**Background**
We supply builders of car-body and handling lines. They need a floor-standing six-axis jointed robot arm that carries spot-welding guns, grippers and heavy parts, and they fit it into their own cells. They buy 1,000 a year. It is a mid-priced machine: cost matters, but a stopped line costs the user more.

**Goals**
- Carry 125 kg at the tool face.
- Reach at least 2,100 mm from the upright turning axis to the wrist centre.
- Serve the full circle around the base.
- Move the three main axes at 90°/s or more, the first two wrist axes at 140°/s and the tool axis at 220°/s.
- Turn the tool at least 300° each way.
- Repeat a position within ±0.3 mm.
- Hold every axis when power fails.
- If the control fails, end stops catch the three main axes at full speed and full load.
- Let a damaged wrist be exchanged on site without draining its oil.

**Constraints**
- At most 1,200 kg without its floor plate.
- The floor plate covers at most 2.1 m square and fits four M20 anchors on a 1,700 mm square.
- Tool face to ISO 9409-1-160-6-M10.
- Each robot is delivered with a removable demonstration tool: a hollow 216 mm mirrored ball on an M16 stem.
- The existing cabinet offers a 560 V DC link, six servo channels (three of 14 A, three of 6 A), 24 V brake outputs, and an RS-422 link for positions with its own 24 V supply.
- Welding halls bring dust, splashes and oil mist: motors, gearing and electronics need IP64.

# The design

**What 125 kg does at full stretch**

1. **Link lengths.** The shoulder stands 410 mm out from A1, and link and forearm are 1,000 mm each. Stretched, the wrist centre is at 410 + 1,000 + 1,001 = 2,411 mm. At the required 2,100 mm the elbow is still clearly bent, so the arm can move outward there.

2. **Load on A2.** The tool face lies 210 mm past the wrist centre, so the payload gives 1,226 N × 2.21 m = 2.7 kN m. The arm's own weight adds about 3.4 (an estimate, to be weighed), 6.1 kN m in all. A 20 Nm motor for a 14 A channel, through ratio 171 at 85 % efficiency, gives 20 × 171 × 0.85 = 2.9 kN m. Without help A2 would need a 42 Nm motor.

3. **Counterbalance.** A gas-loaded cylinder pulls on a crank of 190 mm.
   - Bore 50 and rod 25 leave 1,473 mm². At 137 bar that is 20 kN on a 185 mm lever, 3.7 kN m. I count 3.6 after seal friction, so A2 carries 2.5. Its worst is 5.7 − 3.1 = 2.6, with the link 65° forward and the forearm level.
   - With the link upright, the pull passes within 3 mm of the axis and adds almost no torque.
   - Two 0.75 l accumulators hold 1.2 l of gas at 100 bar. The 220 mm stroke pushes in 0.32 l, hence 137 bar.
   - A coil spring with the same forces has a rate of 25 N/mm and needs 590 mm of preload. The pins stand only 624 mm apart when upright.

**An arm that folds past itself**

4. **One-sided link.** The link hangs on one side of the reducers. Its skin clears the forearm's flank by 168 − 108 = 60 mm, so A3 swings through 268°. A second cheek would stand where the A3 motor sits. The price is tilt on the bearings. Cycloidal reducers with their own angular contact bearings carry it: 15 kN m on A1 and A2.

5. **Tilt.** A1 sees about 8.5 kN m at rest and 12.9 in a half-second ramp. A2 sees up to 13.5 at A1's peak torque. These are estimates, and the margin is thin: weighed masses must confirm them before release, or A1's peak torque be cut.

6. **Elbow offset of 45 mm.** A3's input gear crosses under the wrist shafts. The outer shaft has a radius of 22.5 and the gear's stem 20, which leaves 2.5 mm.

7. **Castings.** Column, link, forearm and wrist bodies are A356 in T6. The column weighs about 120 kg (an estimate); in iron of the same walls it would weigh about 320, and the pieces would add up to 1,250 kg instead of 1,050. The link is a closed box, 296 wide at the waist, 132 deep, with 18 mm walls. A2's peak of 11 kN m would bend it with 11 MPa there (section modulus 0.98 × 10⁶ mm³). The counterbalance's pull loads the link more, to an estimated 66 MPa against a yield of 165. That load changes with each stroke, and A356-T6 endures only about 60 MPa in reversal, so the link's fatigue must be worked out and its walls thickened if need be. The base doesn't move, so it is ductile iron.

**Three drives through one forearm**

8. **Wrist motors behind the elbow.** Three 11.3 kg motors at the wrist centre would load A3 with 34 × 9.81 × 1.0 = 0.33 kN m, and their cables would have to follow the wrist's turns. Behind the elbow they partly balance the forearm, and no wire enters the wrist.

9. **Concentric shafts.** A4 uses a 45 mm tube, A5 a 25 mm tube inside it, and A6 a 15 mm shaft in the middle. Unsupported from its front bush to the motor's spline (832 mm between their middles), the A6 shaft would whirl at about 2,600 rpm, below the motor's 3,000. A second bush cuts the span to 636 mm and lifts this to 4,500. Its weakest section is the 10.9 mm spline neck: the motor's 25 Nm peak gives 98 MPa of shear, about 200 at its notch, where 42CrMo4 endures some 300. The A6 pinion shaft has this neck in C45, good for about 180: it must be 42CrMo4 too.

10. **Reduction last.** Belts and mitre gears run 1:1 at motor speed; the reducers sit at the joints. The A5 mitre pair's 0.2 mm backlash on a 30 mm radius, divided by 107, moves the tool face 0.013 mm. At 3,000 rpm the 60 mm gears run at 9.4 m/s, so their teeth are spiral. Peak belt force is 25 Nm / 35.7 mm = 0.7 kN, for HTD 8M belts 20 wide.

11. **Torque beyond A2.** On A3 the payload at the tool face puts 1,226 × 1.21 = 1.5 kN m, and the forearm and wrist add about 0.6 (an estimate); A3 is rated 2.9. On A5 it puts 1,226 × 0.21 = 257 Nm, against 600. With the wrist bent square, A4 can see the same 257 Nm, against 780.

12. **Exchangeable wrist.** The long shafts keep their own bearings in the forearm and meet the wrist in splines. Sixteen M8 nuts and a 110 mm pull release it with both oil baths closed.

**More than a full turn, with cables and stops**

13. **A1 stop.** A fixed stop would cost part of the circle. A dog under the column therefore carries a pivoted lever along until its buffer meets the base, 186.7° each way; travel is ±185°. The lever is 39 mm thick 42CrMo4. On A2 and A3, buffers are squeezed between cast lugs 1.5° beyond the travel.

14. **Cables.** Six motor and six resolver cables form a loop in the base drum and glide on acetal. Four end at the A1 and A2 motors. Eight go on in conduit along the link, clamped on both sides of each joint. Each motor cable's screen is clamped at both ends.

15. **Electronics.** One board reads all six resolvers and reports by RS-422. It sits in a gasketed box on the console, outside the open drum.

16. **Foot.** Eight M24 bolts sit on an 836 mm circle. A 12.9 kN m moment loads the worst by about 2 × 12.9 / (8 × 0.418) = 8 kN. One locating pin has a hole, the other a slot, so the spacing of the pins needs no tight tolerance. The 1,900 mm square plate leaves 100 mm outside the anchors' centres.

**Making 1,000 a year**
- Large bodies: sand castings with cores. They ask for 1.5° draft, 4 mm of stock on milled faces and core openings, some of which need caps. Dies of this size would not pay at this volume.
- Floor plate and stop lever: flame-cut, then machined.
- Drum, console, disc, slides and covers: mostly laser-cut, then rolled, bent or milled.
- Cut edges of plate and sheet: drawn sharp, but a note on the drawings has the shop break them by 0.5 mm, to spare hands and cables.
- Shafts: turned, splines hobbed, broached or shaped, seats ground; seal tracks are hardened where shafts turn at motor speed.
- Bought: motors with resolver and brake, reducers, mitre gears, belts, pulleys, bearings, seals, accumulators, connectors and the ball. The ball's adapter is turned aluminium.

**Assembly**
1. Fit the stop lever and glides to the base. Screw disc and A1 reducer under the column, bolt the column to the base and the base to the plate.
2. Fit the A1 motor, then the A2 reducer and motor. Hang on the link.
3. Bolt the A3 reducer to the forearm and the forearm to the link; fit the A3 motor.
4. Build the wrist on a bench. Shims set its mitre gears; the A6 pinion has a faced spacer.
5. Slide the long shafts in from behind and plug on the wrist.
6. Fit the belts, then the A4 and A5 motors on slides with 4 mm of travel each way. Set the tension, close the case with the motor plate and plug in the A6 motor.
7. Pin on the counterbalance without pressure, then charge it.
8. Lay the cables, close drum and box, fill with oil and zero each axis with its gauge cartridge. Mount the demonstration ball last.

**Service**
- The board and its plugs are reached under the box lid.
- The long wrist belt is set through a capped hole in its cover.
- Vent the counterbalance before taking a rod end off its pin.

**Check against the brief**
The model that follows doesn't yet have the dampers or the socket's cover asked for below, nor the A6 pinion shaft in 42CrMo4. All three hold up its release.
- Payload 125 kg: met on rated torque with the load at the tool face, provided that weighing confirms the arm's own 3.4 kN m. Each 100 mm further out takes 0.12 kN m of A2's spare 0.3.
- Reach: met, 2,411 mm.
- Full circle: met, ±185°.
- Speeds: met; 100°/s on the main axes (3,000 rpm / 171 gives 105), then 155, 165 and 250.
- Tool turn: met, ±350°.
- Repeatability: to be tested. One arc minute at A1 is 0.76 mm at the tool face, so the reducers decide it. ±0.3 mm leaves A1 alone ±0.4 arc minutes, so the lost motion of all six has to be added up first.
- Holding without power: met at rest by brakes on all six motors, 40 Nm × 171 = 6.8 kN m on A2 against 2.6, and 12 Nm × 107 = 1.3 on A5 against 0.26; to be tested.
- End stops at full speed: missed. They are sized for the drives' torque. At 100°/s and full stretch the payload alone carries 1.3 kJ, so limits independent of the control must prevent such a hit, and buffers are replaced after a hard one. To catch it, dampers must take the buffers' place on A1 to A3, sized for payload, arm and rotors with the drive still pushing. Their stroke, their room and the strength of lugs and lever have to be worked out, and may cost some travel, but on A1 no more than 5° each way, to keep the full circle.
- Wrist exchange: met as drawn; both oil baths stay closed.
- Mass: met at the specified 975 kg. The sum of the pieces is nearer 1,050, also below 1,200; to be weighed.
- Floor plate and anchors: met, 1,900 mm square with holes on 1,700.
- Tool face: met, six M10 on 160 mm and a 100 mm pilot.
- Demonstration ball: met; six M10 screws release it with its adapter.
- Cabinet: met, three 14 A and three 6 A motors, with 24 V brakes and RS-422. Whether the 14 A channels give 56 A for a second, for peak torque, must be asked of the buyer.
- IP64: missed at the back of the motor socket; to be tested on motors, gear rooms and box. The drum is open; it holds cables, glides and the stop lever, and the back of the motor socket faces it and must be tested too. That back carries 560 V and isn't sealed, so a gasketed cover with cable glands must enclose it; the room for it behind the console has to be worked out.
- Cost: not costed; castings, reducers and motors must be priced before release.
- Further weak spots: the column's earthing. Cast skin or paint under its screw would make a poor contact, so the seat is spot-faced to bare metal, 24 mm wide and 1 mm deep, and masked for painting; its contact resistance must still be measured. The column carries 560 V motors, whose PE cores earth it through their flanges; no lead goes to the screw yet. So the path through the flanges must be measured as well.

design.py (build123d, millimetres) builds the pieces and their assembly, and ends with product, the parts list, where each made piece names the folder of its shop programs. Its other words: bodies: what moves as one, the first standing still; joins: how the copies of a body hold; joints: a tree, each at 0 in the pose drawn; stops: copies that meet at the end of a range; loops: pins that close a linkage; couples: gears, screws, belts and cables; followers: pushed along until they touch; order: each copy with the way it comes from, and how far; show: about six seconds of the product at work; stands: false if it is held, hung or bolted down; mounted: what a wall, door or bench holds; pushed: stays until it is moved on; yearly: how many are made in a year; spec: the ratings, loads, sizes and flows of such a product; drives: what moves each axis; tools: tool points with their payload; harnesses: wires and cables with their ends, holds and runs, cut to length; tolerances: datums, sizes and fits that matter, by piece. Part 1 of 6:

FILE: design.py
"""Six-axis floor robot for 125 kg: base, rotating column, link arm, forearm and in-line wrist."""

import math
from dataclasses import dataclass
from functools import cache

from build123d import *


# ---------------------------------------------------------------- axes
SHOULDER_X, SHOULDER_Z = -410, 865
LINK_LENGTH, ELBOW_OFFSET, FOREARM_LENGTH, FLANGE_DISTANCE = 1000, 45, 1000, 210
POSE = {"A1": -135, "A2": 0, "A3": 22, "A4": 45, "A5": 63, "A6": 0}
RANGE = {"A1": (-185, 185), "A2": (-40, 93), "A3": (-210, 58), "A4": (-350, 350), "A5": (-120, 120), "A6": (-350, 350)}
RATIO = {"A1": 171, "A2": 171, "A3": 171, "A4": 115, "A5": 107, "A6": 71}

# ---------------------------------------------------------------- shop sizes
DRAFT, STOCK = 1.5, 4
PLAY, PILOT_PLAY, LIGHT_PRESS, PRESS, SHRINK = 0.04, 0.1, 0.01, 0.015, 0.07
DOWEL_D, DOWEL_LENGTH, PIN_D, PIN_LENGTH, CASE_PIN_D, CASE_PIN_LENGTH = 10, 20, 5, 12, 6, 30
PIN_PLAY, DOWEL_FLOAT = 0.05, 0.5  # a pin's room across its hole or slot; a dowel's room each way along its slot
PIN_ZONE = 0.05  # position tolerance of the holes for the belt cover's two round pins
KEY_6, KEY_5, KEY_8 = (6, 4, 16, 2.5), (5, 5, 16, 3), (8, 7, 40, 4)  # DIN 6885: width, height, length, depth in the shaft
PITCH = {3: 0.5, 4: 0.7, 5: 0.8, 6: 1, 8: 1.25, 10: 1.5, 12: 1.75, 16: 2, 20: 2.5, 24: 3}
CLEAR = {3: 3.4, 4: 4.5, 5: 5.5, 6: 6.6, 8: 9, 10: 11, 12: 13.5, 16: 17.5, 24: 26}
CAP_HEAD = {3: (5.5, 2.5), 4: (7, 3), 5: (8.5, 4), 6: (10, 5), 8: (13, 6), 10: (16, 8), 12: (18, 10), 16: (24, 14)}  # ISO 4762 head, socket
HUB_WASHER, HOUSING_WASHER, WASHER_8 = (17, 45, 6), (13, 24, 2.5), (8.4, 16, 1.6)  # DIN 6340 and ISO 7089: bore, outside, thickness

# ---------------------------------------------------------------- end stops: each buffer is squeezed endwise between two solid faces
BUFFER_D, A1_BUFFER_D, BUFFER_H, BUFFER_THREAD, BUFFER_STUD = 50, 63, 50, 10, 18
BUFFER_Y, STOP_FRONT, STOP_BACK, OVERRUN = 140, 113, 163, 1.5  # the lugs of A2 and A3; degrees from the end of a range to the buffer
A2_BUFFER_R, A2_BUFFER_ANGLE, A2_STOP_HALF, A3_BUFFER_R, A3_STOP_HALF = 223, 15.5, 13, 205, 8.5
STOP_R, STOP_Z, STOP_T, STOP_PLAY, STOP_PIN_D, STOP_PIN_LENGTH = 228, 150, 39, 1.3, 20, 90  # the trailing stop of A1
STOP_PLUG_D, STOP_PLUG_LENGTH = 22, 10  # a taper plug shuts the pin in
STOP_LENGTH, STOP_HUB_R, STOP_TIP_R, STOP_BUFFER_AT, STOP_SWING = 300, 44, 18, 170, 12
DOG_X, DOG_ROOT_R, DOG_TIP_R, POST_BACK, POST_HALF, POST_TOP = -250, 36, 7, -278, 134, 344

# ---------------------------------------------------------------- floor plate, base, drum
PLATE_SIDE, PLATE_T, ANCHOR_PITCH, ANCHOR_D = 1900, 40, 1700, 22
FOOT_R, FOOT_T, FOOT_BOLT_R, FOOT_BOLT_ANGLE, FOOT_PIN_R, FOOT_PIN_D = 492, 26, 418, 15, 405, 20
FOOT_PIN_FLOAT = 1  # the near pin places the base; the far one only sets its angle, in a slot with this room each way
CORNER_ANGLE, BLOCK_X, BLOCK_FLANK, BLOCK_PROUD, BLOCK_H = 25, 137, 92, 3, 90  # a block's flanks stand so far off the y axis and off the diagonal
PAD_HALF, FRONT_PAD_X = 68, 432
BLOCK_POCKET_PITCH, BLOCK_POCKET_R = (380, 784), 30  # the blocks and the front pad are cored out from below
RING_R, RING_WALL, RING_H, RING_GAP = 356, 22, 114, 150
PEDESTAL_R, PEDESTAL_FOOT_R, PEDESTAL_WALL, PEDESTAL_DECK, HAND_HOLE_W, HAND_HOLE_H = 172, 184, 16, 30, 120, 200
DRUM_R, DRUM_T, DRUM_TOP, DRUM_SEAM, DRUM_SCREW_Z, DRUM_SCREW_ANGLES = 352, 3, 476, 0.1, 103, (10, 90, 150)
WINDOW_ANGLE, WINDOW_LOW, WINDOW_HIGH = 18, 130, 350  # behind the console
DISC_D, DISC_T, DISC_TOP = 910, 20, 502
DISC_SCREWS = [(-310, -120), (-310, 120), (-180, -160), (-180, 190), (100, 212), (240, 10), (240, 110), (310, 60)]
CONSOLE_X, CONSOLE_W, CONSOLE_TOP, CONSOLE_DEPTH, CONSOLE_T = -388, 330, 428, 64, 5
APRON_HALF, APRON_LOW, APRON_RELIEF, CONSOLE_SCREWS = 62, 56, 8, [(-42, 72), (42, 72)]  # its web reaches down onto the base's rear pad
TAB_ANGLE, TAB_HEIGHTS, TAB_W = 150, (170, 400), 24  # two tabs on each side lie on the drum
BOX_W, BOX_H, BOX_DEPTH, BOX_WALL, BOX_Z = 220, 150, 78, 5, 346
LID_T, GASKET_T, GASKET_SQUEEZE = 6, 2, 0.4
BOARD_W, BOARD_H, BOARD_T, BOARD_SEAT, BOARD_Y, CHANNEL_PITCH, SOCKET_Y = 170, 110, 1.6, 65, 10, 27, -34
ENTRY_W, ENTRY_H, ENTRY_Y, ENTRY_PITCH, ENTRY_BORE = 108, 14, -53, 18, 5.4  # for the six resolver cables
MOTOR_SOCKET_Z, MOTOR_SOCKET_CUT, MOTOR_SOCKET_HOLES = 190, (112, 35), (130, 32)  # size 24B bulkhead housing
MOTOR_SOCKET_Y, DATA_SOCKET_Y = 40, -68  # the data plug and its cable hang down beside the motor plug's hood

# ---------------------------------------------------------------- column
DISH_R, DISH_FRONT, DISH_BACK, DISH_FLOOR, COLUMN_WALL, RIB_T = 263, -120, 150, -8, 14, 11
TOE_X, TOE_FRONT, TOE_BACK, FLARE_Z, HEEL_X, HEEL_Z, SOLE_T = -335, -200, 245, 620, 135, 750, 26
RIB_ANGLES, BACK_RIB_ANGLES = (45, 90, 135, 180, 225, 270, 300, 323, 346), (-5, 55, 125, 170, 248, 285)
POST_TOP_X, POST_FOOT_X = -62, -108
LUG_ANGLES, LUG_R, TOE_SCREW = (112, 219), 22, (125, 175)
TOWER_X, TOWER_END, TOWER_TOP, TOWER_FRONT, TOWER_BACK, WEB_TOP = 340, 428, 845, -50, 150, 770
TOWER_WALL, TOWER_SIDE, TOWER_FILLET, TOWER_WINDOW = 18, 26, 12, (270, 630, 36)  # a closed box with two windows for its core
WELL_FRONT, WELL_SIDE, WELL_BACK = -106, -104, 170  # room for the A1 motor
A1_MOTOR_Z, A1_SEAT_Z, A1_BOSS_R = 552, 420, 204
SOLE_LEDGE, RELIEF_R, RELIEF_DEPTH = 3, 10, 4  # the milled sole meets that boss in a round relief, which clears the disc's edge
MOTOR_Y, A2_SEAT_Y, A3_SEAT_Y, TOWER_BOSS_Y, TOWER_BOSS_R = -110, 88, 104, -66, 36
LIFT_Y, LIFT_THREAD, LIFT_DEPTH, LIFT_BOSS_R, LIFT_PAD_R = 30, 20, 40, 23, 270  # for two DIN 580 eyebolts, in line over the centre of mass
PIVOT_X, PIVOT_Z, PIN_BOSS_R, PIN_FACE, BALANCER_Y = 400, 788, 42, 330, 355  # counterbalance
PIN_ROOT_R, PIN_TIP_R, PIN_ROOT_BLEND = 48, 38, 25  # the long boss of its rear pin tapers, and is blended into the tower
# Each pin of the counterbalance is shrunk in. Behind its seat, a set screw stands in a groove of its tail
PIN_CORE_D, PIN_TAIL_D, PIN_GROOVE_D, SET_SCREW_Y, SET_SCREW_D, SET_SCREW_LENGTH = 44, 28, 20, 246, 12, 30

# ---------------------------------------------------------------- link arm
LINK_IN, LINK_OUT, LINK_PARTING, LINK_WALL, LINK_EDGE = 160, 300, 196, 18, 24
LINK_HUB_R, LINK_TOP_R, LINK_WAIST, LINK_WAIST_Z, WAIST_R, HUB_FLOOR, HUB_WALL = 222, 148, 148, 920, 5000, 200, 19
LINK_SEAT_R = 196  # the boss on the A2 reducer
CRANK_R, CRANK_ANGLE, CRANK_SPREAD, CRANK_BLEND, CRANK_FILLET = 190, -6, 42, 60, 10  # two webs blend the crank into the hub's wall
LINK_BOSSES = [(x, z) for x in (-112, 112) for z in (440, 610)]
LINK_CAPS, CAP_D, CAP_T = (300, 740), 100, 10  # core holes

# ---------------------------------------------------------------- forearm
# Its section has eight sides. A row is x, then for the upper and for the lower half: height, height of the flank, half width of the ridge, radius.
ARM_FRONT, ARM_SIDE, ARM_WALL, ARM_BORE, ARM_DECK = -440, 108, 11, 100, 26
ARM_NECK, ARM_SHOULDER = (-446, 106, 44, 44, 100, 106, 44, 44, 100), (-408, 117, 71, 44, 36, 117, 73, 42, 36)
ARM_HIP = (140, 228, 172, 46, 18, 251, 180, 26, 26)
LOBE_ROW, LOBE_ROOT_X = (232, 348, 308, 72, 36, 310, 246, 44, 96), 222  # the flanks run on to this x, and sweep out into the two lobes
ARM_CAP_X, ARM_LUG_X, LOAD_PAD, LOAD_SCREW_PITCH = -350, -270, (-270, -20, 200), (24, 44)
RING_LUG_R, RING_LUG_ANGLE, RING_LUG_FRONT, DRAIN_ANGLE = 188, 272, 4, 248
CASE_FRONT, CASE_FLOOR, CASE_BACK, CASE_ROOM_R, CASE_ROOM_Z, MOTOR_PITCH = 164, 194, 268, 82, 150, 176
MOTOR_PLATE_T, MOTOR_PLATE_HALF = 20, 98
SLIDE_T, SLIDE_SINK, SLIDE_STEP, BELT_TAKE_UP = 10, 11, 78, 4  # the A4 and A5 motors slide so far each way from their belts' centres
TONGUE_HALF, TONGUE_LENGTH, TONGUE_PLAY = 92, 22, 0.3  # each slide's tongue runs between two walls, and keeps the belt case shut
REAR_BEARING_X, A4_BELT_X, A5_BELT_X = 172, 210, 238
HOUSING_D, HOUSING_LENGTH, HOUSING_PCD, HOUSING_DECK = 218, 160, 140, 18

# ---------------------------------------------------------------- wrist: about the wrist centre, +x toward the elbow
CHEEK_R, CHEEK_OUT, CHEEK_IN, FORK_GAP, FORK_WALL, CROTCH_X, NECK_END = 100, 156, 110, 74, 16, 175, 380
# a row is x, y from, y to, half height, corner radius
FORK_ROWS = [(0, -152, 138, 96, 20), (55, -162, 138, 95, 20), (110, -166, 136, 92, 22), (160, -157, 132, 89, 29), (210, -135, 122, 86, 44),
             (260, -107, 105, 83, 62), (305, -88, 89, 82, 76), (348, -82, 83, 82, 80), (390, -82, 82, 82, 80)]
ARCH_X, ARCH_IN, ARCH_OUT = 46, 128, 166  # the arm of the reducer's cheek arches over the crotch
BELT_CHEEK_X, BELT_CHEEK_OUT = 13, 143
SCOOP_RADII, SADDLE_R, ARCH_ROOM_X = (124, 72), 140, 140  # the crotch is round, and falls back toward both faces of the fork
A5_CROSS_X, A6_CROSS_X, A5_SEAT_Y, A5_CRANK_LENGTH, NECK_RING_D = 304, 224, -130, 42, 96
A5_BUFFER_SPOT, A5_BUFFER_D, A5_BUFFER_H, NOSE_LUG_HALF = (82, 85, 97), 20, 10, 30  # on both edges of the belt cheek
BELT_FLOOR, BELT_FACE, BELT_ROOM_R, BELT_TAIL_R, BELT_WALL, COVER_T = 92, 150, 66, 44, 14, 10
CROTCH_CAP_D, CROTCH_CAP_T, CROTCH_BEARING_X, SIGHT_ANGLE, OIL_PLUG_SPOT, BELT_PLUG_SPOT = 40, 7, 186, 22, (240, 18), (270, 124)
A6_BELT_Y, A5_BELT_Y = 94, 120
# A roller on the back of each wrist belt sits on an eccentric post, at the middle of its swing. Half a turn takes up 7.8 of the A6 belt's 696
# and 6.1 of the A5 belt's 848. The rollers' places are seen on the belt cover
A6_IDLER, A5_IDLER, IDLER_THROW, IDLER_D, IDLER_W, IDLER_SEAT, IDLER_ROOM = (140, -25.2), (78, -32.4), 4, 72, 24, 15, (100, -16, 62)
TRUNNION_D, TRUNNION_FLANGE, TRUNNION_PCD, TRUNNION_SEAT = 70, 112, 94, 85
BEARING_SLIP = 0.02  # ISO 286 g6 and G7: the floating 6914 slides on the trunnion, and the floating 6905 in the A4 crank
BODY_R, BODY_SIDE, NOSE_R, NOSE_END, NOSE_FLARE_R = 80, 71, 68, 160, 82
TOOL_FLANGE_D, TOOL_PCD, TOOL_PILOT, TOOL_FLANGE_T = 200, 160, 100, 28  # ISO 9409-1-160-6-M10
ADAPTER_D, ADAPTER_T, STEM_D, STEM_H, BALL_D = 210, 14, 50, 78, 216

# ---------------------------------------------------------------- wrist gearing; the mitre gears run in two sealed oil baths
MITRE_MODULE, MITRE_TEETH, MITRE_FACE, MITRE_FRONT, MITRE_BACK, BACKLASH = 2.5, 24, 12, 24, 44, 0.2
SPIRAL_ANGLE, SHIM_T = 20, 0.5  # at this angle the thrust points away from the apex in both directions, onto the shim that sets the gear
GEAR_NOSE = 20.5  # the shaft's end; ahead of each keyed gear a second shim fills the room up to a circlip
BEARING_STEP, CLIP_Z, GEAR_HOLE = 24, 80, 64.5  # a gear passes through the shoulder of its shaft's bearings
BELT_PITCH, BELT_W, PULLEY_TEETH, PULLEY_D, PULLEY_W, PULLEY_RIM, PULLEY_RIM_T = 8, 20, 28, 69.9, 25, 76, 2  # HTD 8M
BELT_BACK, PULLEY_GAP = 2.5, [(34.1, 0, 2.55), (39, 0, 3.2)]
PULLEY_SEAT, PULLEY_KEY_Z, PULLEY_HUB_WALL, PULLEY_RECESS = 19.5, 10, 10, 7  # the bore ends in a recess for its circlip
PULLEY_SHOULDER_D, CROSS_COLLAR_T, CROSS_FLOAT = 30, 2, 0.3
MOTOR_SHOULDER, MOTOR_HUBS, SHAFT_WASHER = 6, {"A4": 26, "A5": 9}, (8.4, 32, 3)
CLAMP_HUB_D, CLAMP_HUB_END, CLAMP_SLIT, CLAMP_SCREW = 56, 41, 1.5, (19, 7, 34)  # of the A5 shaft's pulley; the screw's seat
BEARINGS = {"6005": (25, 47, 12), "6909": (45, 68, 12), "6902": (15, 28, 7), "6008": (40, 68, 15), "6914": (70, 100, 16), "6905": (25, 42, 9),
            "6705": (25, 32, 4)}
CIRCLIPS = {28: (29.4, 24.4, 1.2), 47: (49.5, 41.5, 1.75), 68: (71, 60, 2.5)}  # DIN 472: groove, inside, thickness
SHAFT_CIRCLIPS = {15: (18.7, 14.3, 1), 25: (29.9, 23.9, 1.2), 40: (46.3, 37.5, 1.75)}  # DIN 471: outside, groove, thickness
# The wrist plugs onto the forearm's three shafts by involute splines, which enter one after the other. Their flanks have 25 degrees,
# where ISO 4156 has 30
SPLINE_MODULE, SPLINE_ANGLE, SPLINE_PLAY, HOB_RUN_OUT = 0.6, 25, 0.06, 12
SPLINES = {"A4": (64, 430, 456), "A5": (39, 452, 474), "A6": (21, 408, 426)}  # teeth; from and to, counted from the wrist centre
SPLINES["motor"] = (21, 1284, 1302)  # the A6 shaft plugs into its motor's rotor
SEALS = {"Gear shaft seal": (40, 68, 8), "Tube seal": (25, 47, 7), "Trunnion seal": (65, 80, 8), "Cross shaft seal": (15, 24, 7),
         "Bore seal": (15, 21, 3), "Sleeve seal": (50, 72, 8), "Stem seal": (40, 55, 8)}

# ---------------------------------------------------------------- counterbalance, along it from its rear pivot
BORE, ROD_D, BARREL_D, BARREL_PCD, EYE_LENGTH, EYE_W, STUD = 50, 25, 85, 70, 70, 22, 26
BARREL_START, BARREL_END, PISTON_LENGTH, HEAD_T, ACCUMULATOR_X, ACCUMULATOR_D = 90, 410, 34, 70, 104, 116
BUSH_SHOULDER, GLAND_Z, GLAND_D, GLAND_W, LAND_PLAY, WIPER_W = 45, 49, 33, 6.3, 0.2, 5  # ISO 5597 rod seal groove between two close lands
PISTON_GROOVE_D, PISTON_GROOVE_W, GUIDE_T, GUIDE_W, GUIDE_LAND = 40, 8, 1.55, 4, 3  # ISO 5597 piston seal groove between two guide rings

# ---------------------------------------------------------------- cable ways
LOOP_R, DISC_CLAMP_R, BASE_CLAMP_ANGLE, RISER, RISER_HOLE, EARTH = 272, 300, 280, (230, 215), 60, (-312, 120)
CLAMPS = {"Drum": (56, 40, 76), "Conduit": (43, 30, 60), "Cable": (28, 22, 46), "Lead": (22, 22, 46)}  # bore, height of its middle, screw pitch
SHOULDER_CLAMP, LINK_CLAMPS, DISH_HOLE = (-130, 385), [(-60, 410, 0), (-20, 600, 24)], (-205, 645)  # on the link arm: x, z, lean
BRACKET_X, BRACKET_Z, BRACKET_W, BRACKET_FOOT, BRACKET_REACH, BRACKET_T = -345, 6, 80, 46, 130, 6
TOP_CLAMP, TOP_CLAMP_TURN, SIDE_CLAMP = (84, 0, 226), -60, (240, -112, 180)
# the A1 loop glides on plastic: a track on the base's floor, a deck on the stop's post, and a foil in the drum
GLIDE_T, TRACK_R, TRACK_ANGLES, DECK_R, DECK_ANGLE, DECK_BEND, DECK_SKIRT = 8, (222, 330), (-72, 134), (266, 348), 31, 16, 12
FOIL_T, FOIL_ANGLE, FOIL_MIDDLE = 0.5, 160, 80.5


@dataclass(frozen=True)
class Motor:
    """A servomotor with an IEC 60072 flange; the shaft points along +z from the flange face."""
    square: float
    flange_t: float
    spigot: float
    pcd: float
    bolt: int
    shaft: float
    shaft_length: float
    body: float
    stator: float
    brake: float
    length: float


@dataclass(frozen=True)
class Reducer:
    """A cycloidal reducer; z = 0 is the face that its case is bolted on."""
    flange: float
    flange_t: float
    spigot: float
    pcd: float
    bolt: int
    bolts: int
    carrier: float
    out: float
    back: float
    out_pcd: float
    out_bolt: int
    out_bolts: int


# short robot motors, made to order; the reducers have the mounting of their size class
LARGE = Motor(190, 16, 180, 215, 12, 28, 58, 180, 150, 200, 232)
SMALL = Motor(142, 12, 130, 165, 10, 24, 50, 120, 130, 168, 200)
SOCKET_PITCH, PLUG_D, PLUG_LENGTH = 56, 27, 62
# The bearings of size 700 take 15 kN m of tilt, and 30 in an emergency stop. The arm tilts A1 with 8.5 at rest and 12.9 in a half-second ramp.
# The counterbalance tilts A2 with 5.0 at rest; with A1's ramp that is 9.5, and at A1's peak torque 13.5.
RV700 = Reducer(395, 38, 353, 374, 12, 16, 315, 80, -76, 255, 16, 12)  # A1 and A2
RV320 = Reducer(325, 38, 284, 304, 12, 16, 210, 64, -58, 170, 16, 10)  # A3
RV80 = Reducer(212, 16, 168, 192, 8, 16, 146, 24, -56, 122, 10, 8)  # A4
RV60 = Reducer(180, 12, 148, 164, 8, 16, 130, -63, 0, 106, 10, 8)  # A5
RV42 = Reducer(160, 14, 122, 144, 6, 12, 100, 26, -44, 76, 8, 8)  # A6
INPUT_GEARS = {"A1": (138, 0), "A2": (204, 114), "A3": (220, 152)}  # from the motor's flange to the tip, and to the end of the seal track
INPUT_SCREW_Z, PINION_D, STEM_HOLE = 102, 31.5, 44
GAUGE_A1, GAUGE_A2, GAUGE_A3, GAUGE_A5, GAUGE_RIM, GAUGE_LENGTH = 120, 167, 117, 32, 7, 36  # radius of each zeroing notch


# ================================================================ features
def polar(r, angle, x=0, y=0):
    return x + r * math.cos(math.radians(angle)), y + r * math.sin(math.radians(angle))


def circle_of(pcd, count, start=0):
    return [polar(pcd / 2, start + 360 * k / count) for k in range(count)]


def square_of(w, h):
    return [(i * w / 2, j * h / 2) for i, j in ((1, 1), (-1, 1), (-1, -1), (1, -1))]


def facing(way, x=0, y=0, z=0):
    """The plane through a point that looks along an axis."""
    normal = [int(way[0] + "1") * (way[1] == axis) for axis in "XYZ"]
    return Plane((x, y, z), x_dir=(0, 1, 0) if way[1] == "X" else (1, 0, 0), z_dir=normal)


def side(y):
    """The upright plane at y, drawn on in x and z."""
    return facing("-Y", y=y)


def level(z):
    return facing("+Z", z=z)


def grown(circles, by):
    return [(x, y, r + by) for x, y, r in circles]


def wrap(circles, grow=0):
    """The face inside a band laid anticlockwise round circles (x, y, r); a negative r is a hollow."""
    circles = grown(circles, grow)
    if len(circles) == 1:
        return Face(Wire.make_circle(circles[0][2], Plane((*circles[0][:2], 0))))
    pairs = list(zip(circles, circles[1:] + circles[:1]))
    normals = [math.degrees(math.atan2(b[1] - a[1], b[0] - a[0]) - math.acos((a[2] - b[2]) / math.dist(a[:2], b[:2]))) for a, b in pairs]
    edges = []
    for k, ((x, y, r), (u, v, s)) in enumerate(pairs):
        start, end = normals[k - 1], normals[k]
        sweep = (end - start) % 360 - 360 * (r < 0)
        edges.append(Edge.make_three_point_arc(*(polar(r, a, x, y) for a in (start, start + sweep / 2, end))))
        edges.append(Edge.make_line(polar(r, end, x, y), polar(s, end, u, v)))
    return Face(Wire(edges))


def rounded(points, radii):
    """The corner circles of an anticlockwise polygon with rounded corners: one radius for all, or one for each."""
    circles = []
    for k, (point, r) in enumerate(zip(points, radii if isinstance(radii, list) else [radii] * len(points))):
        a, b = ((Vector(points[(k + step) % len(points)]) - Vector(point)).normalized() for step in (-1, 1))
        turn = b.cross(a).Z
        centre = Vector(point) + (a + b) * (r / abs(turn))
        circles.append((centre.X, centre.Y, math.copysign(r, turn)))
    return circles


def oblong(x0, x1, y0, y1, r):
    return rounded([(x0, y0), (x1, y0), (x1, y1), (x0, y1)], r)


def slope(height):
    return abs(height) * math.tan(math.radians(DRAFT))


def drafted(circles, parting, *heights, edge=0, mode=Mode.ADD):
    """An outline on a plane, drawn with draft to one side of it or to both, with rounded far edges."""
    levels = sorted({0, *heights})
    solid = Solid.make_loft([(parting.offset(h) * wrap(circles, -slope(h))).outer_wire() for h in levels], ruled=True)
    if edge:
        far = [e for e in solid.edges() if any(all(abs(parting.to_local_coords(e @ t).Z - h) < 1e-3 for t in (0, 0.5)) for h in heights)]
        solid = solid.fillet(edge, far)
    add(solid, mode=mode)


def slab(circles, plane, height, mode=Mode.ADD):
    extrude(plane * wrap(circles), height, dir=plane.z_dir, mode=mode)


def prism(points, plane, height, both=False, mode=Mode.ADD):
    extrude(plane * Face(Wire.make_polygon(points)), height, dir=plane.z_dir, both=both, mode=mode)


def spun(profile):
    return Solid.revolve(Face(Wire.make_polygon([(d / 2, 0, z) for d, z in dict.fromkeys(profile)])), 360, Axis.Z)


def turned(profile, at=Plane.XY, mode=Mode.ADD):
    """A closed profile of (diameter, height) revolved about a plane's normal."""
    add(at * spun(profile), mode=mode)


def tube(outer, inner, z0, z1, at=Plane.XY, mode=Mode.ADD):
    turned([(inner, z0), (outer, z0), (outer, z1), (inner, z1)], at, mode)


def section(x, y0, y1, half, r, wall=0):
    """A rounded box section across x, whose top and bottom fall away from y = 0 by the draft."""
    y0, y1, half, r = y0 + wall, y1 - wall, half - wall, r - wall
    edges = []
    for way, y in ((1, y1 - r), (-1, y0 + r)):
        z = way * (half - slope(y) - r / math.cos(math.radians(DRAFT)))
        low = [polar(way * r, a, y, -z) for a in (DRAFT - 90, -45, 0)]
        high = [polar(way * r, a, y, z) for a in (0, 45, 90 - DRAFT)]
        edges += [Edge.make_line((0, -way * half), low[0]), Edge.make_three_point_arc(*low), Edge.make_line(low[2], high[0]),
                  Edge.make_three_point_arc(*high), Edge.make_line(high[2], (0, way * half))]
    return facing("+X", x) * Face(Wire(edges))


def crown_ends(x0, x1, reach=400):
    """Trims a casting to two end faces that have stock, and draft from y = 0."""
    a, b, fall = x0 - STOCK - slope(60), x1 + STOCK + slope(60), slope(reach)
    prism([(a, 0), (a + fall, -reach), (b - fall, -reach), (b, 0), (b - fall, reach), (a + fall, reach)], Plane.XY, reach, both=True,
          mode=Mode.INTERSECT)


def pockets(sketch, r, way, depth):
    """Drafted pockets with rounded corners, one under each face of a sketch."""
    outlines = [Face(face.outer_wire().offset_2d(-r).offset_2d(r)) for face in sketch.faces() if face.area / face.outer_wire().length > 0.7 * r]
    extrude([face if face.normal_at().dot(way) > 0 else -face for face in outlines], depth, taper=DRAFT, mode=Mode.SUBTRACT)


@dataclass
class Holes:
    """Drilled holes under a plane. tap: length of thread; sink: counterbore (d, depth), a countersink with cone; above: metal over the plane.
    In a jig they get a 118 degree point, on the mill one of 140."""
    at: Plane
    spots: list
    d: float
    depth: float
    tap: float = 0
    through: bool = False
    ream: bool = False
    sink: tuple = None
    above: float = 0
    fine: float = 0
    cone: bool = False
    jig: bool = False

    @property
    def pitch(self):
        return self.fine or PITCH[self.d]

    @property
    def core(self):
        return round(self.d - self.pitch + 0.01, 1) if self.tap else self.d

    def places(self, lift=0, frame=Location()):
        return [frame * self.at.location * Pos(x, y, lift) for x, y in self.spots]

    def solids(self):
        mouth, step = self.sink or (self.d, 0)
        wall = [(mouth, self.above), (mouth, -step), (self.d, -step - self.cone * (mouth - self.d) / 2)] if self.sink else [(self.d, self.above)]
        if self.through:
            end = [(self.d, -self.depth), (0, -self.depth)]
        else:
            full, core = (self.depth - 2, self.d - 0.3) if self.ream and not self.jig else (self.tap or self.depth, self.core)
            end = [(self.d, -full), (core, -full), (core, -self.depth), (0, -self.depth - core / 2 * math.tan(math.radians(31 if self.jig else 20)))]
        hole = spun([(0, self.above), *wall, *end])
        return [place * hole for place in self.places()]

    def threads(self):
        mouths, ends = self.places(-self.sink[1] if self.sink else 0), self.places(-self.tap)
        return [thread(False, self.d, a.position, b.position, self.pitch) for a, b in zip(mouths, ends) if self.tap]


@dataclass
class Seat:
    """A milled round seat or ring face under a plane. cored: the hole that is there before; boss: what stays in the middle; lead: its chamfer."""
    at: Plane
    d: float
    depth: float = 0
    above: float = 0
    cored: float = 0
    boss: float = 0
    lead: float = 0

    def solids(self):
        mouth = [(self.d + 2 * self.lead, self.above), (self.d + 2 * self.lead, 0), (self.d, -self.lead)] if self.lead else [(self.d, self.above)]
        return [self.at * spun([(self.boss, self.above), *mouth, (self.d, -self.depth), (self.boss, -self.depth)])]


@dataclass
class Flat:
    """A face milled down to a plane, within an outline. boss: the outline of what stays."""
    at: Plane
    outline: list
    above: float
    boss: list = ()

    def solids(self):
        face = wrap(self.outline).cut(wrap(self.boss)) if self.boss else wrap(self.outline)
        return [self.at * Solid.extrude(f, (0, 0, self.above)) for f in face.faces()]


@dataclass
class Relief:
    """A round-bottomed groove along an outline, so deep under a plane. r: the radius of its ball mill; above: metal over the plane."""
    at: Plane
    outline: list
    r: float
    depth: float
    above: float

    def solids(self):
        track = wrap(self.outline).outer_wire()
        slot = wrap([(self.r - self.depth, 0, self.r), (self.above, 0, self.r)])
        return [self.at * Solid.sweep(Plane(track @ 0, x_dir=(0, 0, 1), z_dir=track % 0) * slot, track)]


@dataclass
class Groove:
    """A circlip or seal groove in a bore, under a plane."""
    at: Plane
    d: float
    width: float
    bore: float

    def solids(self):
        return [self.at * spun([(0, 0), (self.d, 0), (self.d, -self.width), (0, -self.width)])]


@dataclass
class Lathework:
    """A turned shape about z: outlines of (diameter, z) with z rising, and grooves (diameter, z from, z to)."""
    outside: list
    inside: list = ()
    grooves: list = ()
    inner_grooves: list = ()

    def build(self):
        ends = self.inside or [(0, self.outside[0][1]), (0, self.outside[-1][1])]
        turned([*self.outside, *ends[::-1]])
        for d, z0, z1 in self.grooves:
            tube(d + 40, d, z0, z1, mode=Mode.SUBTRACT)
        for d, z0, z1 in self.inner_grooves:
            tube(d, 0, z0, z1, mode=Mode.SUBTRACT)


def stepped(z, *steps, edge=0.5):
    """The outline of diameters (d, z to) in a row, every outer corner chamfered; a bore has a negative edge."""
    points, c = [], abs(edge)
    for k, (d, end) in enumerate(steps):
        before, after = (not 0 <= n < len(steps) or (d - steps[n][0]) / edge > 2.5 for n in (k - 1, k + 1))
        points += [(d - 2 * edge, z), (d, z + c)] if before else [(d, z)]
        points += [(d, end - c), (d - 2 * edge, end)] if after else [(d, end)]
        z = end
    return points


def bored(z, *steps, edge=0.5):
    return stepped(z, *steps, edge=-edge)


def keyseat(d, z, key=KEY_6):
    width, _, length, depth = key
    return Flat(facing("+X", d / 2 - depth, 0, z), [(0, way * (length - width) / 2, width / 2) for way in (-1, 1)], depth + 0.5)


def pulley_keyseat(belt):
    return {"pulley keyseat": keyseat(25, belt + PULLEY_KEY_Z)}


def shaft_groove(d, z, way=1):
    """The groove for a circlip that bears on a face at z."""
    _, groove, thickness = SHAFT_CIRCLIPS[d]
    return groove, *sorted((z, z + way * (thickness + 0.1)))


def gear_groove(apex=0):
    return shaft_groove(25, apex + MITRE_FRONT - SHIM_T, -1)


def keyway_top(d, key):
    return d / 2 + key[1] - key[3] + 0.3


def keyway(d, z0, z1, key=KEY_6):
    prism([(x + keyway_top(d, key) / 2, y) for x, y in square_of(keyway_top(d, key), key[0])], level(z0), z1 - z0, mode=Mode.SUBTRACT)


def spline_sizes(axis):
    """The diameters of a spline: the shaft's tips, the neck that the hob runs out in, and the hub's bore."""
    pitch = SPLINE_MODULE * SPLINES[axis][0]
    return round(pitch + 2 * SPLINE_MODULE, 1), round(pitch - 2.5 * SPLINE_MODULE - 0.2, 1), math.ceil(2 * (pitch - 1.6 * SPLINE_MODULE)) / 2


def spline_outline(axis, hub=False):
    """The corners of a splined shaft with a tooth toward +x, or of the hole in its hub."""
    teeth, m = SPLINES[axis][0], SPLINE_MODULE
    r, thickness = m * teeth / 2, math.pi * m / 2 - SPLINE_PLAY * (not hub)
    half = lambda radius: math.degrees(thickness / 2 / r + involute(r, r, SPLINE_ANGLE) - involute(radius, r, SPLINE_ANGLE))
    radii = [r + h * m for h in ((-1, 0, 1.2) if hub else (-1.25, 0, 1.1))]
    return [polar(radius, 360 * k / teeth + way * half(radius)) for k in range(teeth) for way in (-1, 1) for radius in radii[::-way]]


def involute(radius, pitch_radius, pressure_angle):
    """How far round an involute flank has come at a radius, in radians."""
    angle = math.acos(min(1, pitch_radius * math.cos(math.radians(pressure_angle)) / radius))
    return math.tan(angle) - angle


def spline(axis, hub=False, at=Plane.XY):
    """Cuts the teeth into a shaft's end or a hub's bore."""
    _, start, end = SPLINES[axis]
    with BuildSketch(at.offset(start - 1)) as gaps:
        if not hub:
            Circle(spline_sizes(axis)[0] / 2 + 1)
        Polygon(*spline_outline(axis, hub), align=None, mode=Mode.ADD if hub else Mode.SUBTRACT)
    extrude(gaps.sketch, end - start + 2, mode=Mode.SUBTRACT)


def sector(radii, z, height, start, sweep):
    """An upright rectangle swept about z."""
    with BuildSketch(Plane.XZ.rotated((0, 0, start))) as profile:
        with Locations((radii[0], z)):
            Rectangle(radii[1] - radii[0], height, align=Align.MIN)
    revolve(profile.sketch, Axis.Z, sweep)


def tapped(at, spots, d, length, **more):
    return Holes(at, spots, d, length + math.ceil(3 * more.get("fine", PITCH.get(d))), tap=length, **more)


def tapped_through(at, spots, d, depth, **more):
    return Holes(at, spots, d, depth, tap=depth, through=True, **more)


def clearance(at, spots, bolt, depth, **more):
    return Holes(at, spots, CLEAR[bolt], depth, through=True, **more)


def countersunk(at, spots, depth):
    """For ISO 10642 M6."""
    return clearance(at, spots, 6, depth, sink=(13.6, 0), cone=True)


def spot_faces(at, spots, d, above=STOCK + 1):
    return Holes(at, spots, d, 0, through=True, above=above)


def dowel_holes(at, spots, d=DOWEL_D, length=DOWEL_LENGTH):
    return Holes(at, spots, d, length / 2 + 2, ream=True)


def slip_holes(at, spots, depth, d=DOWEL_D):
    return Holes(at, spots, d + PIN_PLAY, depth, through=True, ream=True)


def dowel_slot(at, r):
    """The pilot centres a main reducer. Its dowel only sets the angle, in a slot along the radius."""
    depth = DOWEL_LENGTH / 2 + 1
    return Flat(at.offset(-depth), [(r + way * DOWEL_FLOAT, 0, (DOWEL_D + PIN_PLAY) / 2) for way in (-1, 1)], depth)


def oil_holes(at, spots, depth):
    return tapped_through(at, spots, 16, depth, fine=1.5, sink=(24, 1), above=STOCK + 4)


def plug_hole(at, depth):
    """For a taper plug in a cast wall."""
    return Holes(at, [(0, 0)], 16, depth, tap=13, fine=1.5, above=3, jig=True)


def circlip_groove(at, bore):
    """Over a plane, on which the clip lies."""
    d, _, thickness = CIRCLIPS[bore]
    return Groove(at.offset(thickness + 0.1), d, round(thickness + 0.1, 2), bore)


def thread(male, d, start, end, pitch=None):
    return {"male": male, "d": d, "pitch": pitch or PITCH[d], "from": [round(v, 3) for v in start], "to": [round(v, 3) for v in end]}


def machine(*cuts):
    for drilled in (False, True):
        if solids := [solid for cut in cuts if isinstance(cut, Holes) == drilled for solid in cut.solids()]:
            add(solids, mode=Mode.SUBTRACT)


def case_bolts(unit):
    return circle_of(unit.pcd, unit.bolts, 180 / unit.bolts)


def carrier_bolts(unit):
    return circle_of(unit.out_pcd, unit.out_bolts, 180 / unit.out_bolts)


def motor_bolts(motor):
    return circle_of(motor.pcd, 4, 45)


def motor_seat(name, at, cored, run_out=0):
    """The face, pilot and threads for a large motor."""
    return {f"{name} motor face": Flat(at, oblong(-101, 101, -101, 101 + run_out, 32 if run_out else 12), STOCK + 4 + bool(run_out)),
            f"{name} motor pilot": Seat(at, LARGE.spigot, 5, cored=cored, lead=0.8),
            f"{name} motor threads": tapped(at, motor_bolts(LARGE), LARGE.bolt, 24)}


def case_seat(name, at, unit, face):
    """The face, pilot, threads and dowel slot for a main reducer's case."""
    return {f"{name} case face": Seat(at, face, above=STOCK + 5, cored=unit.spigot - 16),
            f"{name} case pilot": Seat(at, unit.spigot, 22, cored=unit.spigot - 12, lead=1),
            f"{name} case threads": tapped(at, case_bolts(unit), unit.bolt, 26),
            f"{name} case dowel slot": dowel_slot(at, unit.pcd / 2)}


def carrier_seat(name, at, unit, rim):
    """The face, pilot and dowel slot for a main reducer's carrier, which stands 8 deep in it."""
    return {f"{name} carrier pilot": Seat(at, unit.carrier, 8, above=STOCK, lead=1),
            f"{name} carrier rim": Seat(at, rim, above=STOCK + 1, cored=unit.carrier - 4),
            f"{name} carrier dowel slot": dowel_slot(at.offset(-8), unit.out_pcd / 2)}


def stem_seal_seat(at, above=0):
    """Open toward the motor, and bored in one set-up with its pilot."""
    return Seat(at, *SEALS["Stem seal"][1:], above=above, lead=0.8)


def stop_lug(centre, inner, outer, middle, half, back=0):
    """The outline of a lug between two radii of a joint. Its faces lie behind the rays at half an angle to each side, by back."""
    return rounded([polar(-way * back, middle + way * half + 90, *polar(r, middle + way * half, *centre))
                    for way, r in ((-1, inner), (-1, outer), (1, outer), (1, inner))], 3)


def cast_lug(outline, root, top):
    """A stop lug that has its outline where the buffers lie."""
    drafted(grown(outline, slope(root - BUFFER_Y)), side(root), root - top)


def buffer_thread(at):
    return tapped(at, [(0, 0)], BUFFER_THREAD, BUFFER_STUD + 3, above=1, jig=True)


def clamp_screws(kind):
    return [(0, way * CLAMPS[kind][2] / 2) for way in (-1, 1)]


def clamp_seat(name, at, kind, above=STOCK + 1):
    """A flat and two threads for a cable clamp, whose cable runs along the plane's x."""
    half = CLAMPS[kind][2] / 2 + 16
    return {f"{name} flat": Flat(at, oblong(-22, 22, -half, half, 11), above), f"{name} threads": tapped(at, clamp_screws(kind), 6, 14)}


# ================================================================ base
PEDESTAL_TOP = A1_SEAT_Z - RV700.out + 8
PEDESTAL_CEILING = PEDESTAL_TOP - 8 - PEDESTAL_DECK
QUARTERS = (0, 90, 180, 270)
FOOT_BOLTS = [polar(FOOT_BOLT_R, a + way * FOOT_BOLT_ANGLE) for a in QUARTERS for way in (-1, 1)]
FOOT_PINS = [(0, FOOT_PIN_R), (0, -FOOT_PIN_R)]
# A broad block fills the foot's corner on each side of the left and the right pair of bolts; a pad stands between the bolts in front and behind.
BLOCK_CORNER, REAR_PAD_X, BLOCK_RISE = polar(FOOT_R + BLOCK_PROUD, 90 - CORNER_ANGLE), CONSOLE_X + CONSOLE_T, BLOCK_FLANK * math.sqrt(2)
BLOCK_OUTER_X, BLOCK_ROOT_X = (sum(BLOCK_CORNER) - BLOCK_RISE) / 2, (RING_R - RING_WALL - BLOCK_FLANK) / math.sqrt(2)
BLOCK = [(BLOCK_ROOT_X, BLOCK_ROOT_X + BLOCK_RISE), (BLOCK_OUTER_X, BLOCK_OUTER_X + BLOCK_RISE), BLOCK_CORNER, (BLOCK_X, BLOCK_CORNER[1]),
         (BLOCK_X, math.sqrt((RING_R - 14) ** 2 - BLOCK_X**2))]
BLOCKS = [[(i * x, j * y) for x, y in BLOCK[::i * j]] for i in (1, -1) for j in (1, -1)]
BLOCK_POCKETS = [*square_of(*BLOCK_POCKET_PITCH), ((FRONT_PAD_X + RING_R - RING_WALL) / 2, 0)]
DRUM_SCREWS = [Plane((*polar(DRUM_R, way * a), DRUM_SCREW_Z), z_dir=polar(1, way * a)) for way in (1, -1) for a in DRUM_SCREW_ANGLES]
BASE_CLAMP = Plane((*polar(LOOP_R, BASE_CLAMP_ANGLE), FOOT_T - 2), x_dir=polar(1, BASE_CLAMP_ANGLE + 90))
POST, EARTH_Z = grown(oblong(POST_BACK, -60, -POST_HALF, POST_HALF, 22), slope(POST_TOP)), RING_H + 6
# The column's dog takes the trailing stop along until one of its buffers meets a cheek of the post, 6.7 degrees past half a turn
STOP_TAPER = math.degrees(math.asin((STOP_HUB_R - STOP_TIP_R) / STOP_LENGTH))
STOP_FLANK = STOP_HUB_R - (STOP_HUB_R - STOP_TIP_R) * STOP_BUFFER_AT / STOP_LENGTH
STOP_ENDS = [facing("-X", STOP_T / 2 - STOP_R, 0, STOP_Z).location * Rot(0, 0, way * STOP_SWING - 90) for way in (1, -1)]
STOP_SEATS = [Plane((*polar(STOP_FLANK, a, STOP_BUFFER_AT), STOP_T / 2), x_dir=(0, 0, 1), z_dir=polar(1, a))
              for a in (90 - STOP_TAPER, STOP_TAPER - 90)]
STOP_PIN_HOLE = Holes(facing("-X", POST_BACK - 6, 0, STOP_Z), [(0, 0)], STOP_PIN_D, STOP_PIN_LENGTH + STOP_PLUG_LENGTH + 3, ream=True, jig=True)
STOP_PLUG_THREAD = tapped(STOP_PIN_HOLE.at, [(0, 0)], STOP_PLUG_D, STOP_PLUG_LENGTH + 4, fine=1.5, jig=True)

BASE_CUTS = {
    "sole": Seat(facing("-Z"), 2 * FOOT_R + 10, above=STOCK + 1, cored=2 * (PEDESTAL_FOOT_R - PEDESTAL_WALL) - 10),
    "carrier screw seats": spot_faces(facing("-Z", z=PEDESTAL_CEILING), carrier_bolts(RV700), 26),
    **carrier_seat("A1", level(PEDESTAL_TOP), RV700, 2 * PEDESTAL_R + 10),
    "block tops": Seat(level(BLOCK_H), 2 * FOOT_R + 10, above=STOCK + 1, boss=2 * RING_R + 10),
    "drum spigot": Seat(level(BLOCK_H), 2 * DRUM_R + 40.5, above=RING_H - BLOCK_H + 1, boss=2 * DRUM_R),
    **clamp_seat("clamp", BASE_CLAMP, "Drum", 3),
    "carrier screw holes": clearance(level(PEDESTAL_TOP - 8), carrier_bolts(RV700), 16, PEDESTAL_DECK + STOCK + 1),
    "oil drain": tapped_through(level(PEDESTAL_TOP - 8), [(0, 0)], 16, PEDESTAL_DECK + STOCK + 1, fine=1.5),
    "oil drain seat": spot_faces(facing("-Z", z=PEDESTAL_CEILING), [(0, 0)], 26),
    "foot bolt holes": Holes(level(FOOT_T), FOOT_BOLTS, 25, FOOT_T, through=True, sink=(48, 2), above=1),
    "locating hole": slip_holes(level(FOOT_T), FOOT_PINS[1:], FOOT_T, FOOT_PIN_D),
    "locating slot": Flat(level(-1), [(0, FOOT_PIN_R + way * FOOT_PIN_FLOAT, (FOOT_PIN_D + PIN_PLAY) / 2) for way in (-1, 1)], FOOT_T + 2),
    "earth thread": tapped(level(EARTH_Z), [EARTH], 6, 14, sink=(26, 0), above=STOCK),
    "console face": Flat(level(APRON_LOW - 3), oblong(REAR_PAD_X - 30, REAR_PAD_X, -PAD_HALF - 14, PAD_HALF + 14, 11), BLOCK_H - APRON_LOW + 8),
}
CONSOLE_THREADS = tapped(facing("-X", REAR_PAD_X), [(y, -z) for y, z in CONSOLE_SCREWS], 8, 18, jig=True)
TRACK_SCREWS, DECK_SCREWS = [polar(TRACK_R[0] + 18, a) for a in range(-62, 125, 62)], [(POST_BACK + 8, way * 92) for way in (-1, 1)]
BASE_JIG_HOLES = [*(tapped(at, [(0, 0)], 6, 11, jig=True) for at in DRUM_SCREWS), STOP_PLUG_THREAD, STOP_PIN_HOLE, CONSOLE_THREADS,
                  tapped(level(FOOT_T), TRACK_SCREWS, 6, 11, jig=True), tapped(level(POST_TOP), DECK_SCREWS, 6, 11, jig=True)]


@cache
def base_outside():
    with BuildPart() as base:
        corners = [polar(FOOT_R, a + way * CORNER_ANGLE) for a in QUARTERS for way in (-1, 1)]
        drafted(rounded(corners, 90), level(-STOCK), FOOT_T + STOCK, edge=5)
        with BuildPart():
            inner, fall = RING_R - RING_WALL, slope(RING_H)
            turned([(2 * (inner - fall), 10), (2 * (RING_R + fall), 10), (2 * RING_R, RING_H), (2 * inner, RING_H)])
            for a in QUARTERS:
                drafted(oblong(inner - 40, RING_R + 30, -RING_GAP / 2, RING_GAP / 2, 10), level(RING_H + 1).rotated((0, 0, a + 45)), -RING_H,
                        mode=Mode.SUBTRACT)
        for block in BLOCKS:
            drafted(rounded(block, 10), level(-STOCK), BLOCK_H + 2 * STOCK)
        for x0, x1 in ((RING_R - 20, FRONT_PAD_X), (REAR_PAD_X - STOCK - 1, 20 - RING_R)):
            drafted(oblong(x0, x1, -PAD_HALF, PAD_HALF, 8), level(10), BLOCK_H + STOCK - 10)
        turned([(0, 10), (2 * PEDESTAL_FOOT_R + 50, 10), (2 * PEDESTAL_FOOT_R, FOOT_T + 14), (2 * PEDESTAL_R, PEDESTAL_TOP + STOCK),
                (0, PEDESTAL_TOP + STOCK)])
        drafted(POST, level(0), POST_TOP)
        drafted([(*EARTH, 14)], level(10), EARTH_Z - 7)
    return base.part


@cache
def base_cores():
    with BuildPart() as core:
        mouth = 2 * (PEDESTAL_FOOT_R - PEDESTAL_WALL)
        turned([(0, -90), (mouth - 10, -90), (mouth, -STOCK), (2 * (PEDESTAL_R - PEDESTAL_WALL), PEDESTAL_CEILING - STOCK),
                (0, PEDESTAL_CEILING - STOCK)])
        fillet(core.edges().filter_by(GeomType.CIRCLE).sort_by(Axis.Z)[-1], 6)
        # the pocket of the trailing stop, with two bosses for its pin and a pad square to each buffer
        with BuildPart():
            drafted(grown(POST, -PEDESTAL_WALL), level(-STOCK), POST_TOP + 40, -70)
            turned([(0, -STOCK), (2 * PEDESTAL_FOOT_R + 6, -STOCK), (2 * PEDESTAL_R + 2, POST_TOP), (2 * PEDESTAL_R + 30, POST_TOP + 50),
                    (0, POST_TOP + 50)], mode=Mode.SUBTRACT)
            for way in ("+X", "-X"):
                tube(2.6 * STOP_PIN_D, 0, STOP_T / 2 + STOP_PLAY, 70, facing(way, -STOP_R, 0, STOP_Z), Mode.SUBTRACT)
            for end, seat in zip(STOP_ENDS, STOP_SEATS):
                slab(oblong(-44, 44, -36, 36, 6), Plane(end * seat.offset(BUFFER_H).location), 20, Mode.SUBTRACT)
        # the hand hole to the oil drain
        drafted(oblong(80, PEDESTAL_FOOT_R + 30, -HAND_HOLE_W / 2, HAND_HOLE_W / 2, 24), level(-STOCK), HAND_HOLE_H, -60, edge=14)
    with BuildPart() as pocket:
        drafted([(0, 0, BLOCK_POCKET_R)], level(-STOCK), BLOCK_H + STOCK - RING_WALL, -50, edge=8)
    return [core.part, *(Pos(x, y) * pocket.part for x, y in BLOCK_POCKETS)]


def make_base():
    with BuildPart() as base:
        add(base_outside())
        add(base_cores(), mode=Mode.SUBTRACT)
        machine(*BASE_CUTS.values(), *BASE_JIG_HOLES)
    return base.part


# ================================================================ column: about A1 on the mounting face, the arm toward -x
SHOULDER = (SHOULDER_X, SHOULDER_Z)
SOLE_Z, SOLE_TOP = DISC_TOP - STOCK - 6, DISC_TOP + SOLE_T
COLUMN_OUTLINE = [(TOE_X + 22, SOLE_Z - 10, 26), (HEEL_X - 26, SOLE_Z - 10, 26), (HEEL_X - 40, HEEL_Z - 20, 40), (*SHOULDER, DISH_R + 3)]
A2_SEAL_Y = DISH_FLOOR - 4
A2_STOP_ANGLES = tuple(90 + end + way * (OVERRUN + A2_BUFFER_ANGLE + A2_STOP_HALF) for way, end in zip((-1, 1), RANGE["A2"]))
DOG_FLANK = STOP_SWING + STOP_TAPER  # the dog's flank lies flat on the trailing stop at each end
BOSS_AND_DOG = [(0, 0, A1_BOSS_R), (DOG_X, 0, DOG_TIP_R + round((DISC_TOP - A1_SEAT_Z) * math.tan(math.radians(DOG_FLANK))))]
RELIEF_TRACK = grown(BOSS_AND_DOG, SOLE_LEDGE + RELIEF_R)
SOLE_OUTLINE = [(x, -y, 8) for x, y in ((TOE_X - 50, TOE_BACK), (HEEL_X, TOE_BACK), (TOWER_END, TOWER_BACK), (TOWER_END, TOWER_FRONT),
                                        (HEEL_X, TOE_FRONT), (TOE_X - 50, TOE_FRONT))]
LIFT_SEATS = [Plane((x, LIFT_Y, z - slope(LIFT_Y)), x_dir=(1, 0, 0), z_dir=(0, slope(1), 1))
              for x, z in ((SHOULDER_X, SHOULDER_Z + LIFT_PAD_R), (PIVOT_X, TOWER_TOP))]


def shoulder(way, y):
    return facing(way, SHOULDER_X, y, SHOULDER_Z)


def pin_seat(at):
    return {"pin face": Seat(at, 2 * PIN_BOSS_R + 8, above=STOCK + 1), "pin seat": Seat(at, 40, 60, cored=30, lead=1)}


def set_screw_thread(pin, angle, boss):
    """Across a pin's boss of that radius. Its plane is the top of the set screw."""
    top, (u, v) = PIN_GROOVE_D / 2 + SET_SCREW_LENGTH, polar(1, angle)
    at = Plane((pin[0], SET_SCREW_Y, pin[1]), x_dir=(0, 1, 0), z_dir=(u, 0, v)).offset(top)
    return tapped_through(at, [(0, 0)], SET_SCREW_D, top - PIN_CORE_D / 2 + 2, above=boss - top)


COLUMN_CUTS = {
    **case_seat("A2", shoulder("+Y", A2_SEAT_Y), RV700, RV700.flange + 8),
    "A2 shaft hole": Seat(shoulder("+Y", -DISH_FLOOR), STEM_HOLE, -2 * DISH_FLOOR - 2, above=1),
    "cable hole": Seat(facing("+Y", DISH_HOLE[0], -DISH_FLOOR, DISH_HOLE[1]), 50, 1 - 2 * DISH_FLOOR, above=1),
    **pin_seat(facing("+Y", PIVOT_X, PIN_FACE, PIVOT_Z)),
    "sole": Flat(facing("-Z", z=DISC_TOP), SOLE_OUTLINE, DISC_TOP - SOLE_Z, boss=RELIEF_TRACK),
    "sole relief": Relief(facing("-Z", z=DISC_TOP), RELIEF_TRACK, RELIEF_R, RELIEF_DEPTH, DISC_TOP - SOLE_Z),
    **case_seat("A1", facing("-Z", z=A1_SEAT_Z), RV700, 2 * A1_BOSS_R + 6),
    "disc threads": tapped(facing("-Z", z=DISC_TOP), [(x, -y) for x, y in DISC_SCREWS], 10, 17),
    **motor_seat("A1", level(A1_MOTOR_Z), 56, run_out=140),
    "A1 seal seat": Seat(level(A1_MOTOR_Z - 5), 72, 15, cored=56, lead=0.8),
    "A1 oil filler": oil_holes(level(A1_MOTOR_Z), [(56, 120)], A1_MOTOR_Z - DISC_TOP + 1),
    "A1 gauge thread": tapped_through(level(A1_MOTOR_Z), [(0, GAUGE_A1)], 12, A1_MOTOR_Z - DISC_TOP + 1, sink=(24, 28), above=STOCK + 4),
    **motor_seat("A2", shoulder("-Y", MOTOR_Y), 164),
    "A2 seal face": Seat(shoulder("-Y", A2_SEAL_Y), 90, above=STOCK + 1),
    "A2 seal seat": stem_seal_seat(shoulder("-Y", A2_SEAL_Y)),
    "A2 oil holes": oil_holes(shoulder("-Y", DISH_FLOOR), [polar(136, a) for a in (67.5, 247.5)], 1 - 2 * DISH_FLOOR),
    "tower boss thread": tapped(facing("-Y", PIVOT_X, TOWER_BOSS_Y, PIVOT_Z), [(0, 0)], 16, 28, sink=(34, 0), above=3),
}
LIFT_THREADS = [tapped(at, [(0, 0)], LIFT_THREAD, LIFT_DEPTH, above=1, jig=True) for at in LIFT_SEATS]
COLUMN_SET_SCREW = set_screw_thread((PIVOT_X, PIVOT_Z), 90, PIN_BOSS_R + 2)
# the earthing screw in the slanting front wall; its spot face is masked for painting
TOE = Vector(COLUMN_OUTLINE[0][:2]) - Vector(SHOULDER)
TOE_NORMAL = math.degrees(math.atan2(TOE.Y, TOE.X) - math.acos((COLUMN_OUTLINE[3][2] - COLUMN_OUTLINE[0][2]) / TOE.length))
TOE_WALL = Pos(COLUMN_OUTLINE[0][0], 0, COLUMN_OUTLINE[0][1]) * Rot(0, 90 - TOE_NORMAL, 0) * Pos(0, 0, COLUMN_OUTLINE[0][2]) * Rot(-DRAFT, 0, 0)
TOE_THREAD = tapped_through(Plane(TOE_WALL), [TOE_SCREW], 8, COLUMN_WALL, sink=(24, 1), above=1)


def rib(a, b):
    return wrap([(*a, RIB_T / 2 - 1), (*b, RIB_T / 2 - 1)])


def keel(z, draft=DRAFT, reach=500):
    """Trims a casting to an underside that has draft from y = 0."""
    edge = z + reach * math.tan(math.radians(draft))
    prism([(0, z), (reach, edge), (reach, 1300), (-reach, 1300), (-reach, edge)], Plane.YZ, 900, both=True, mode=Mode.INTERSECT)
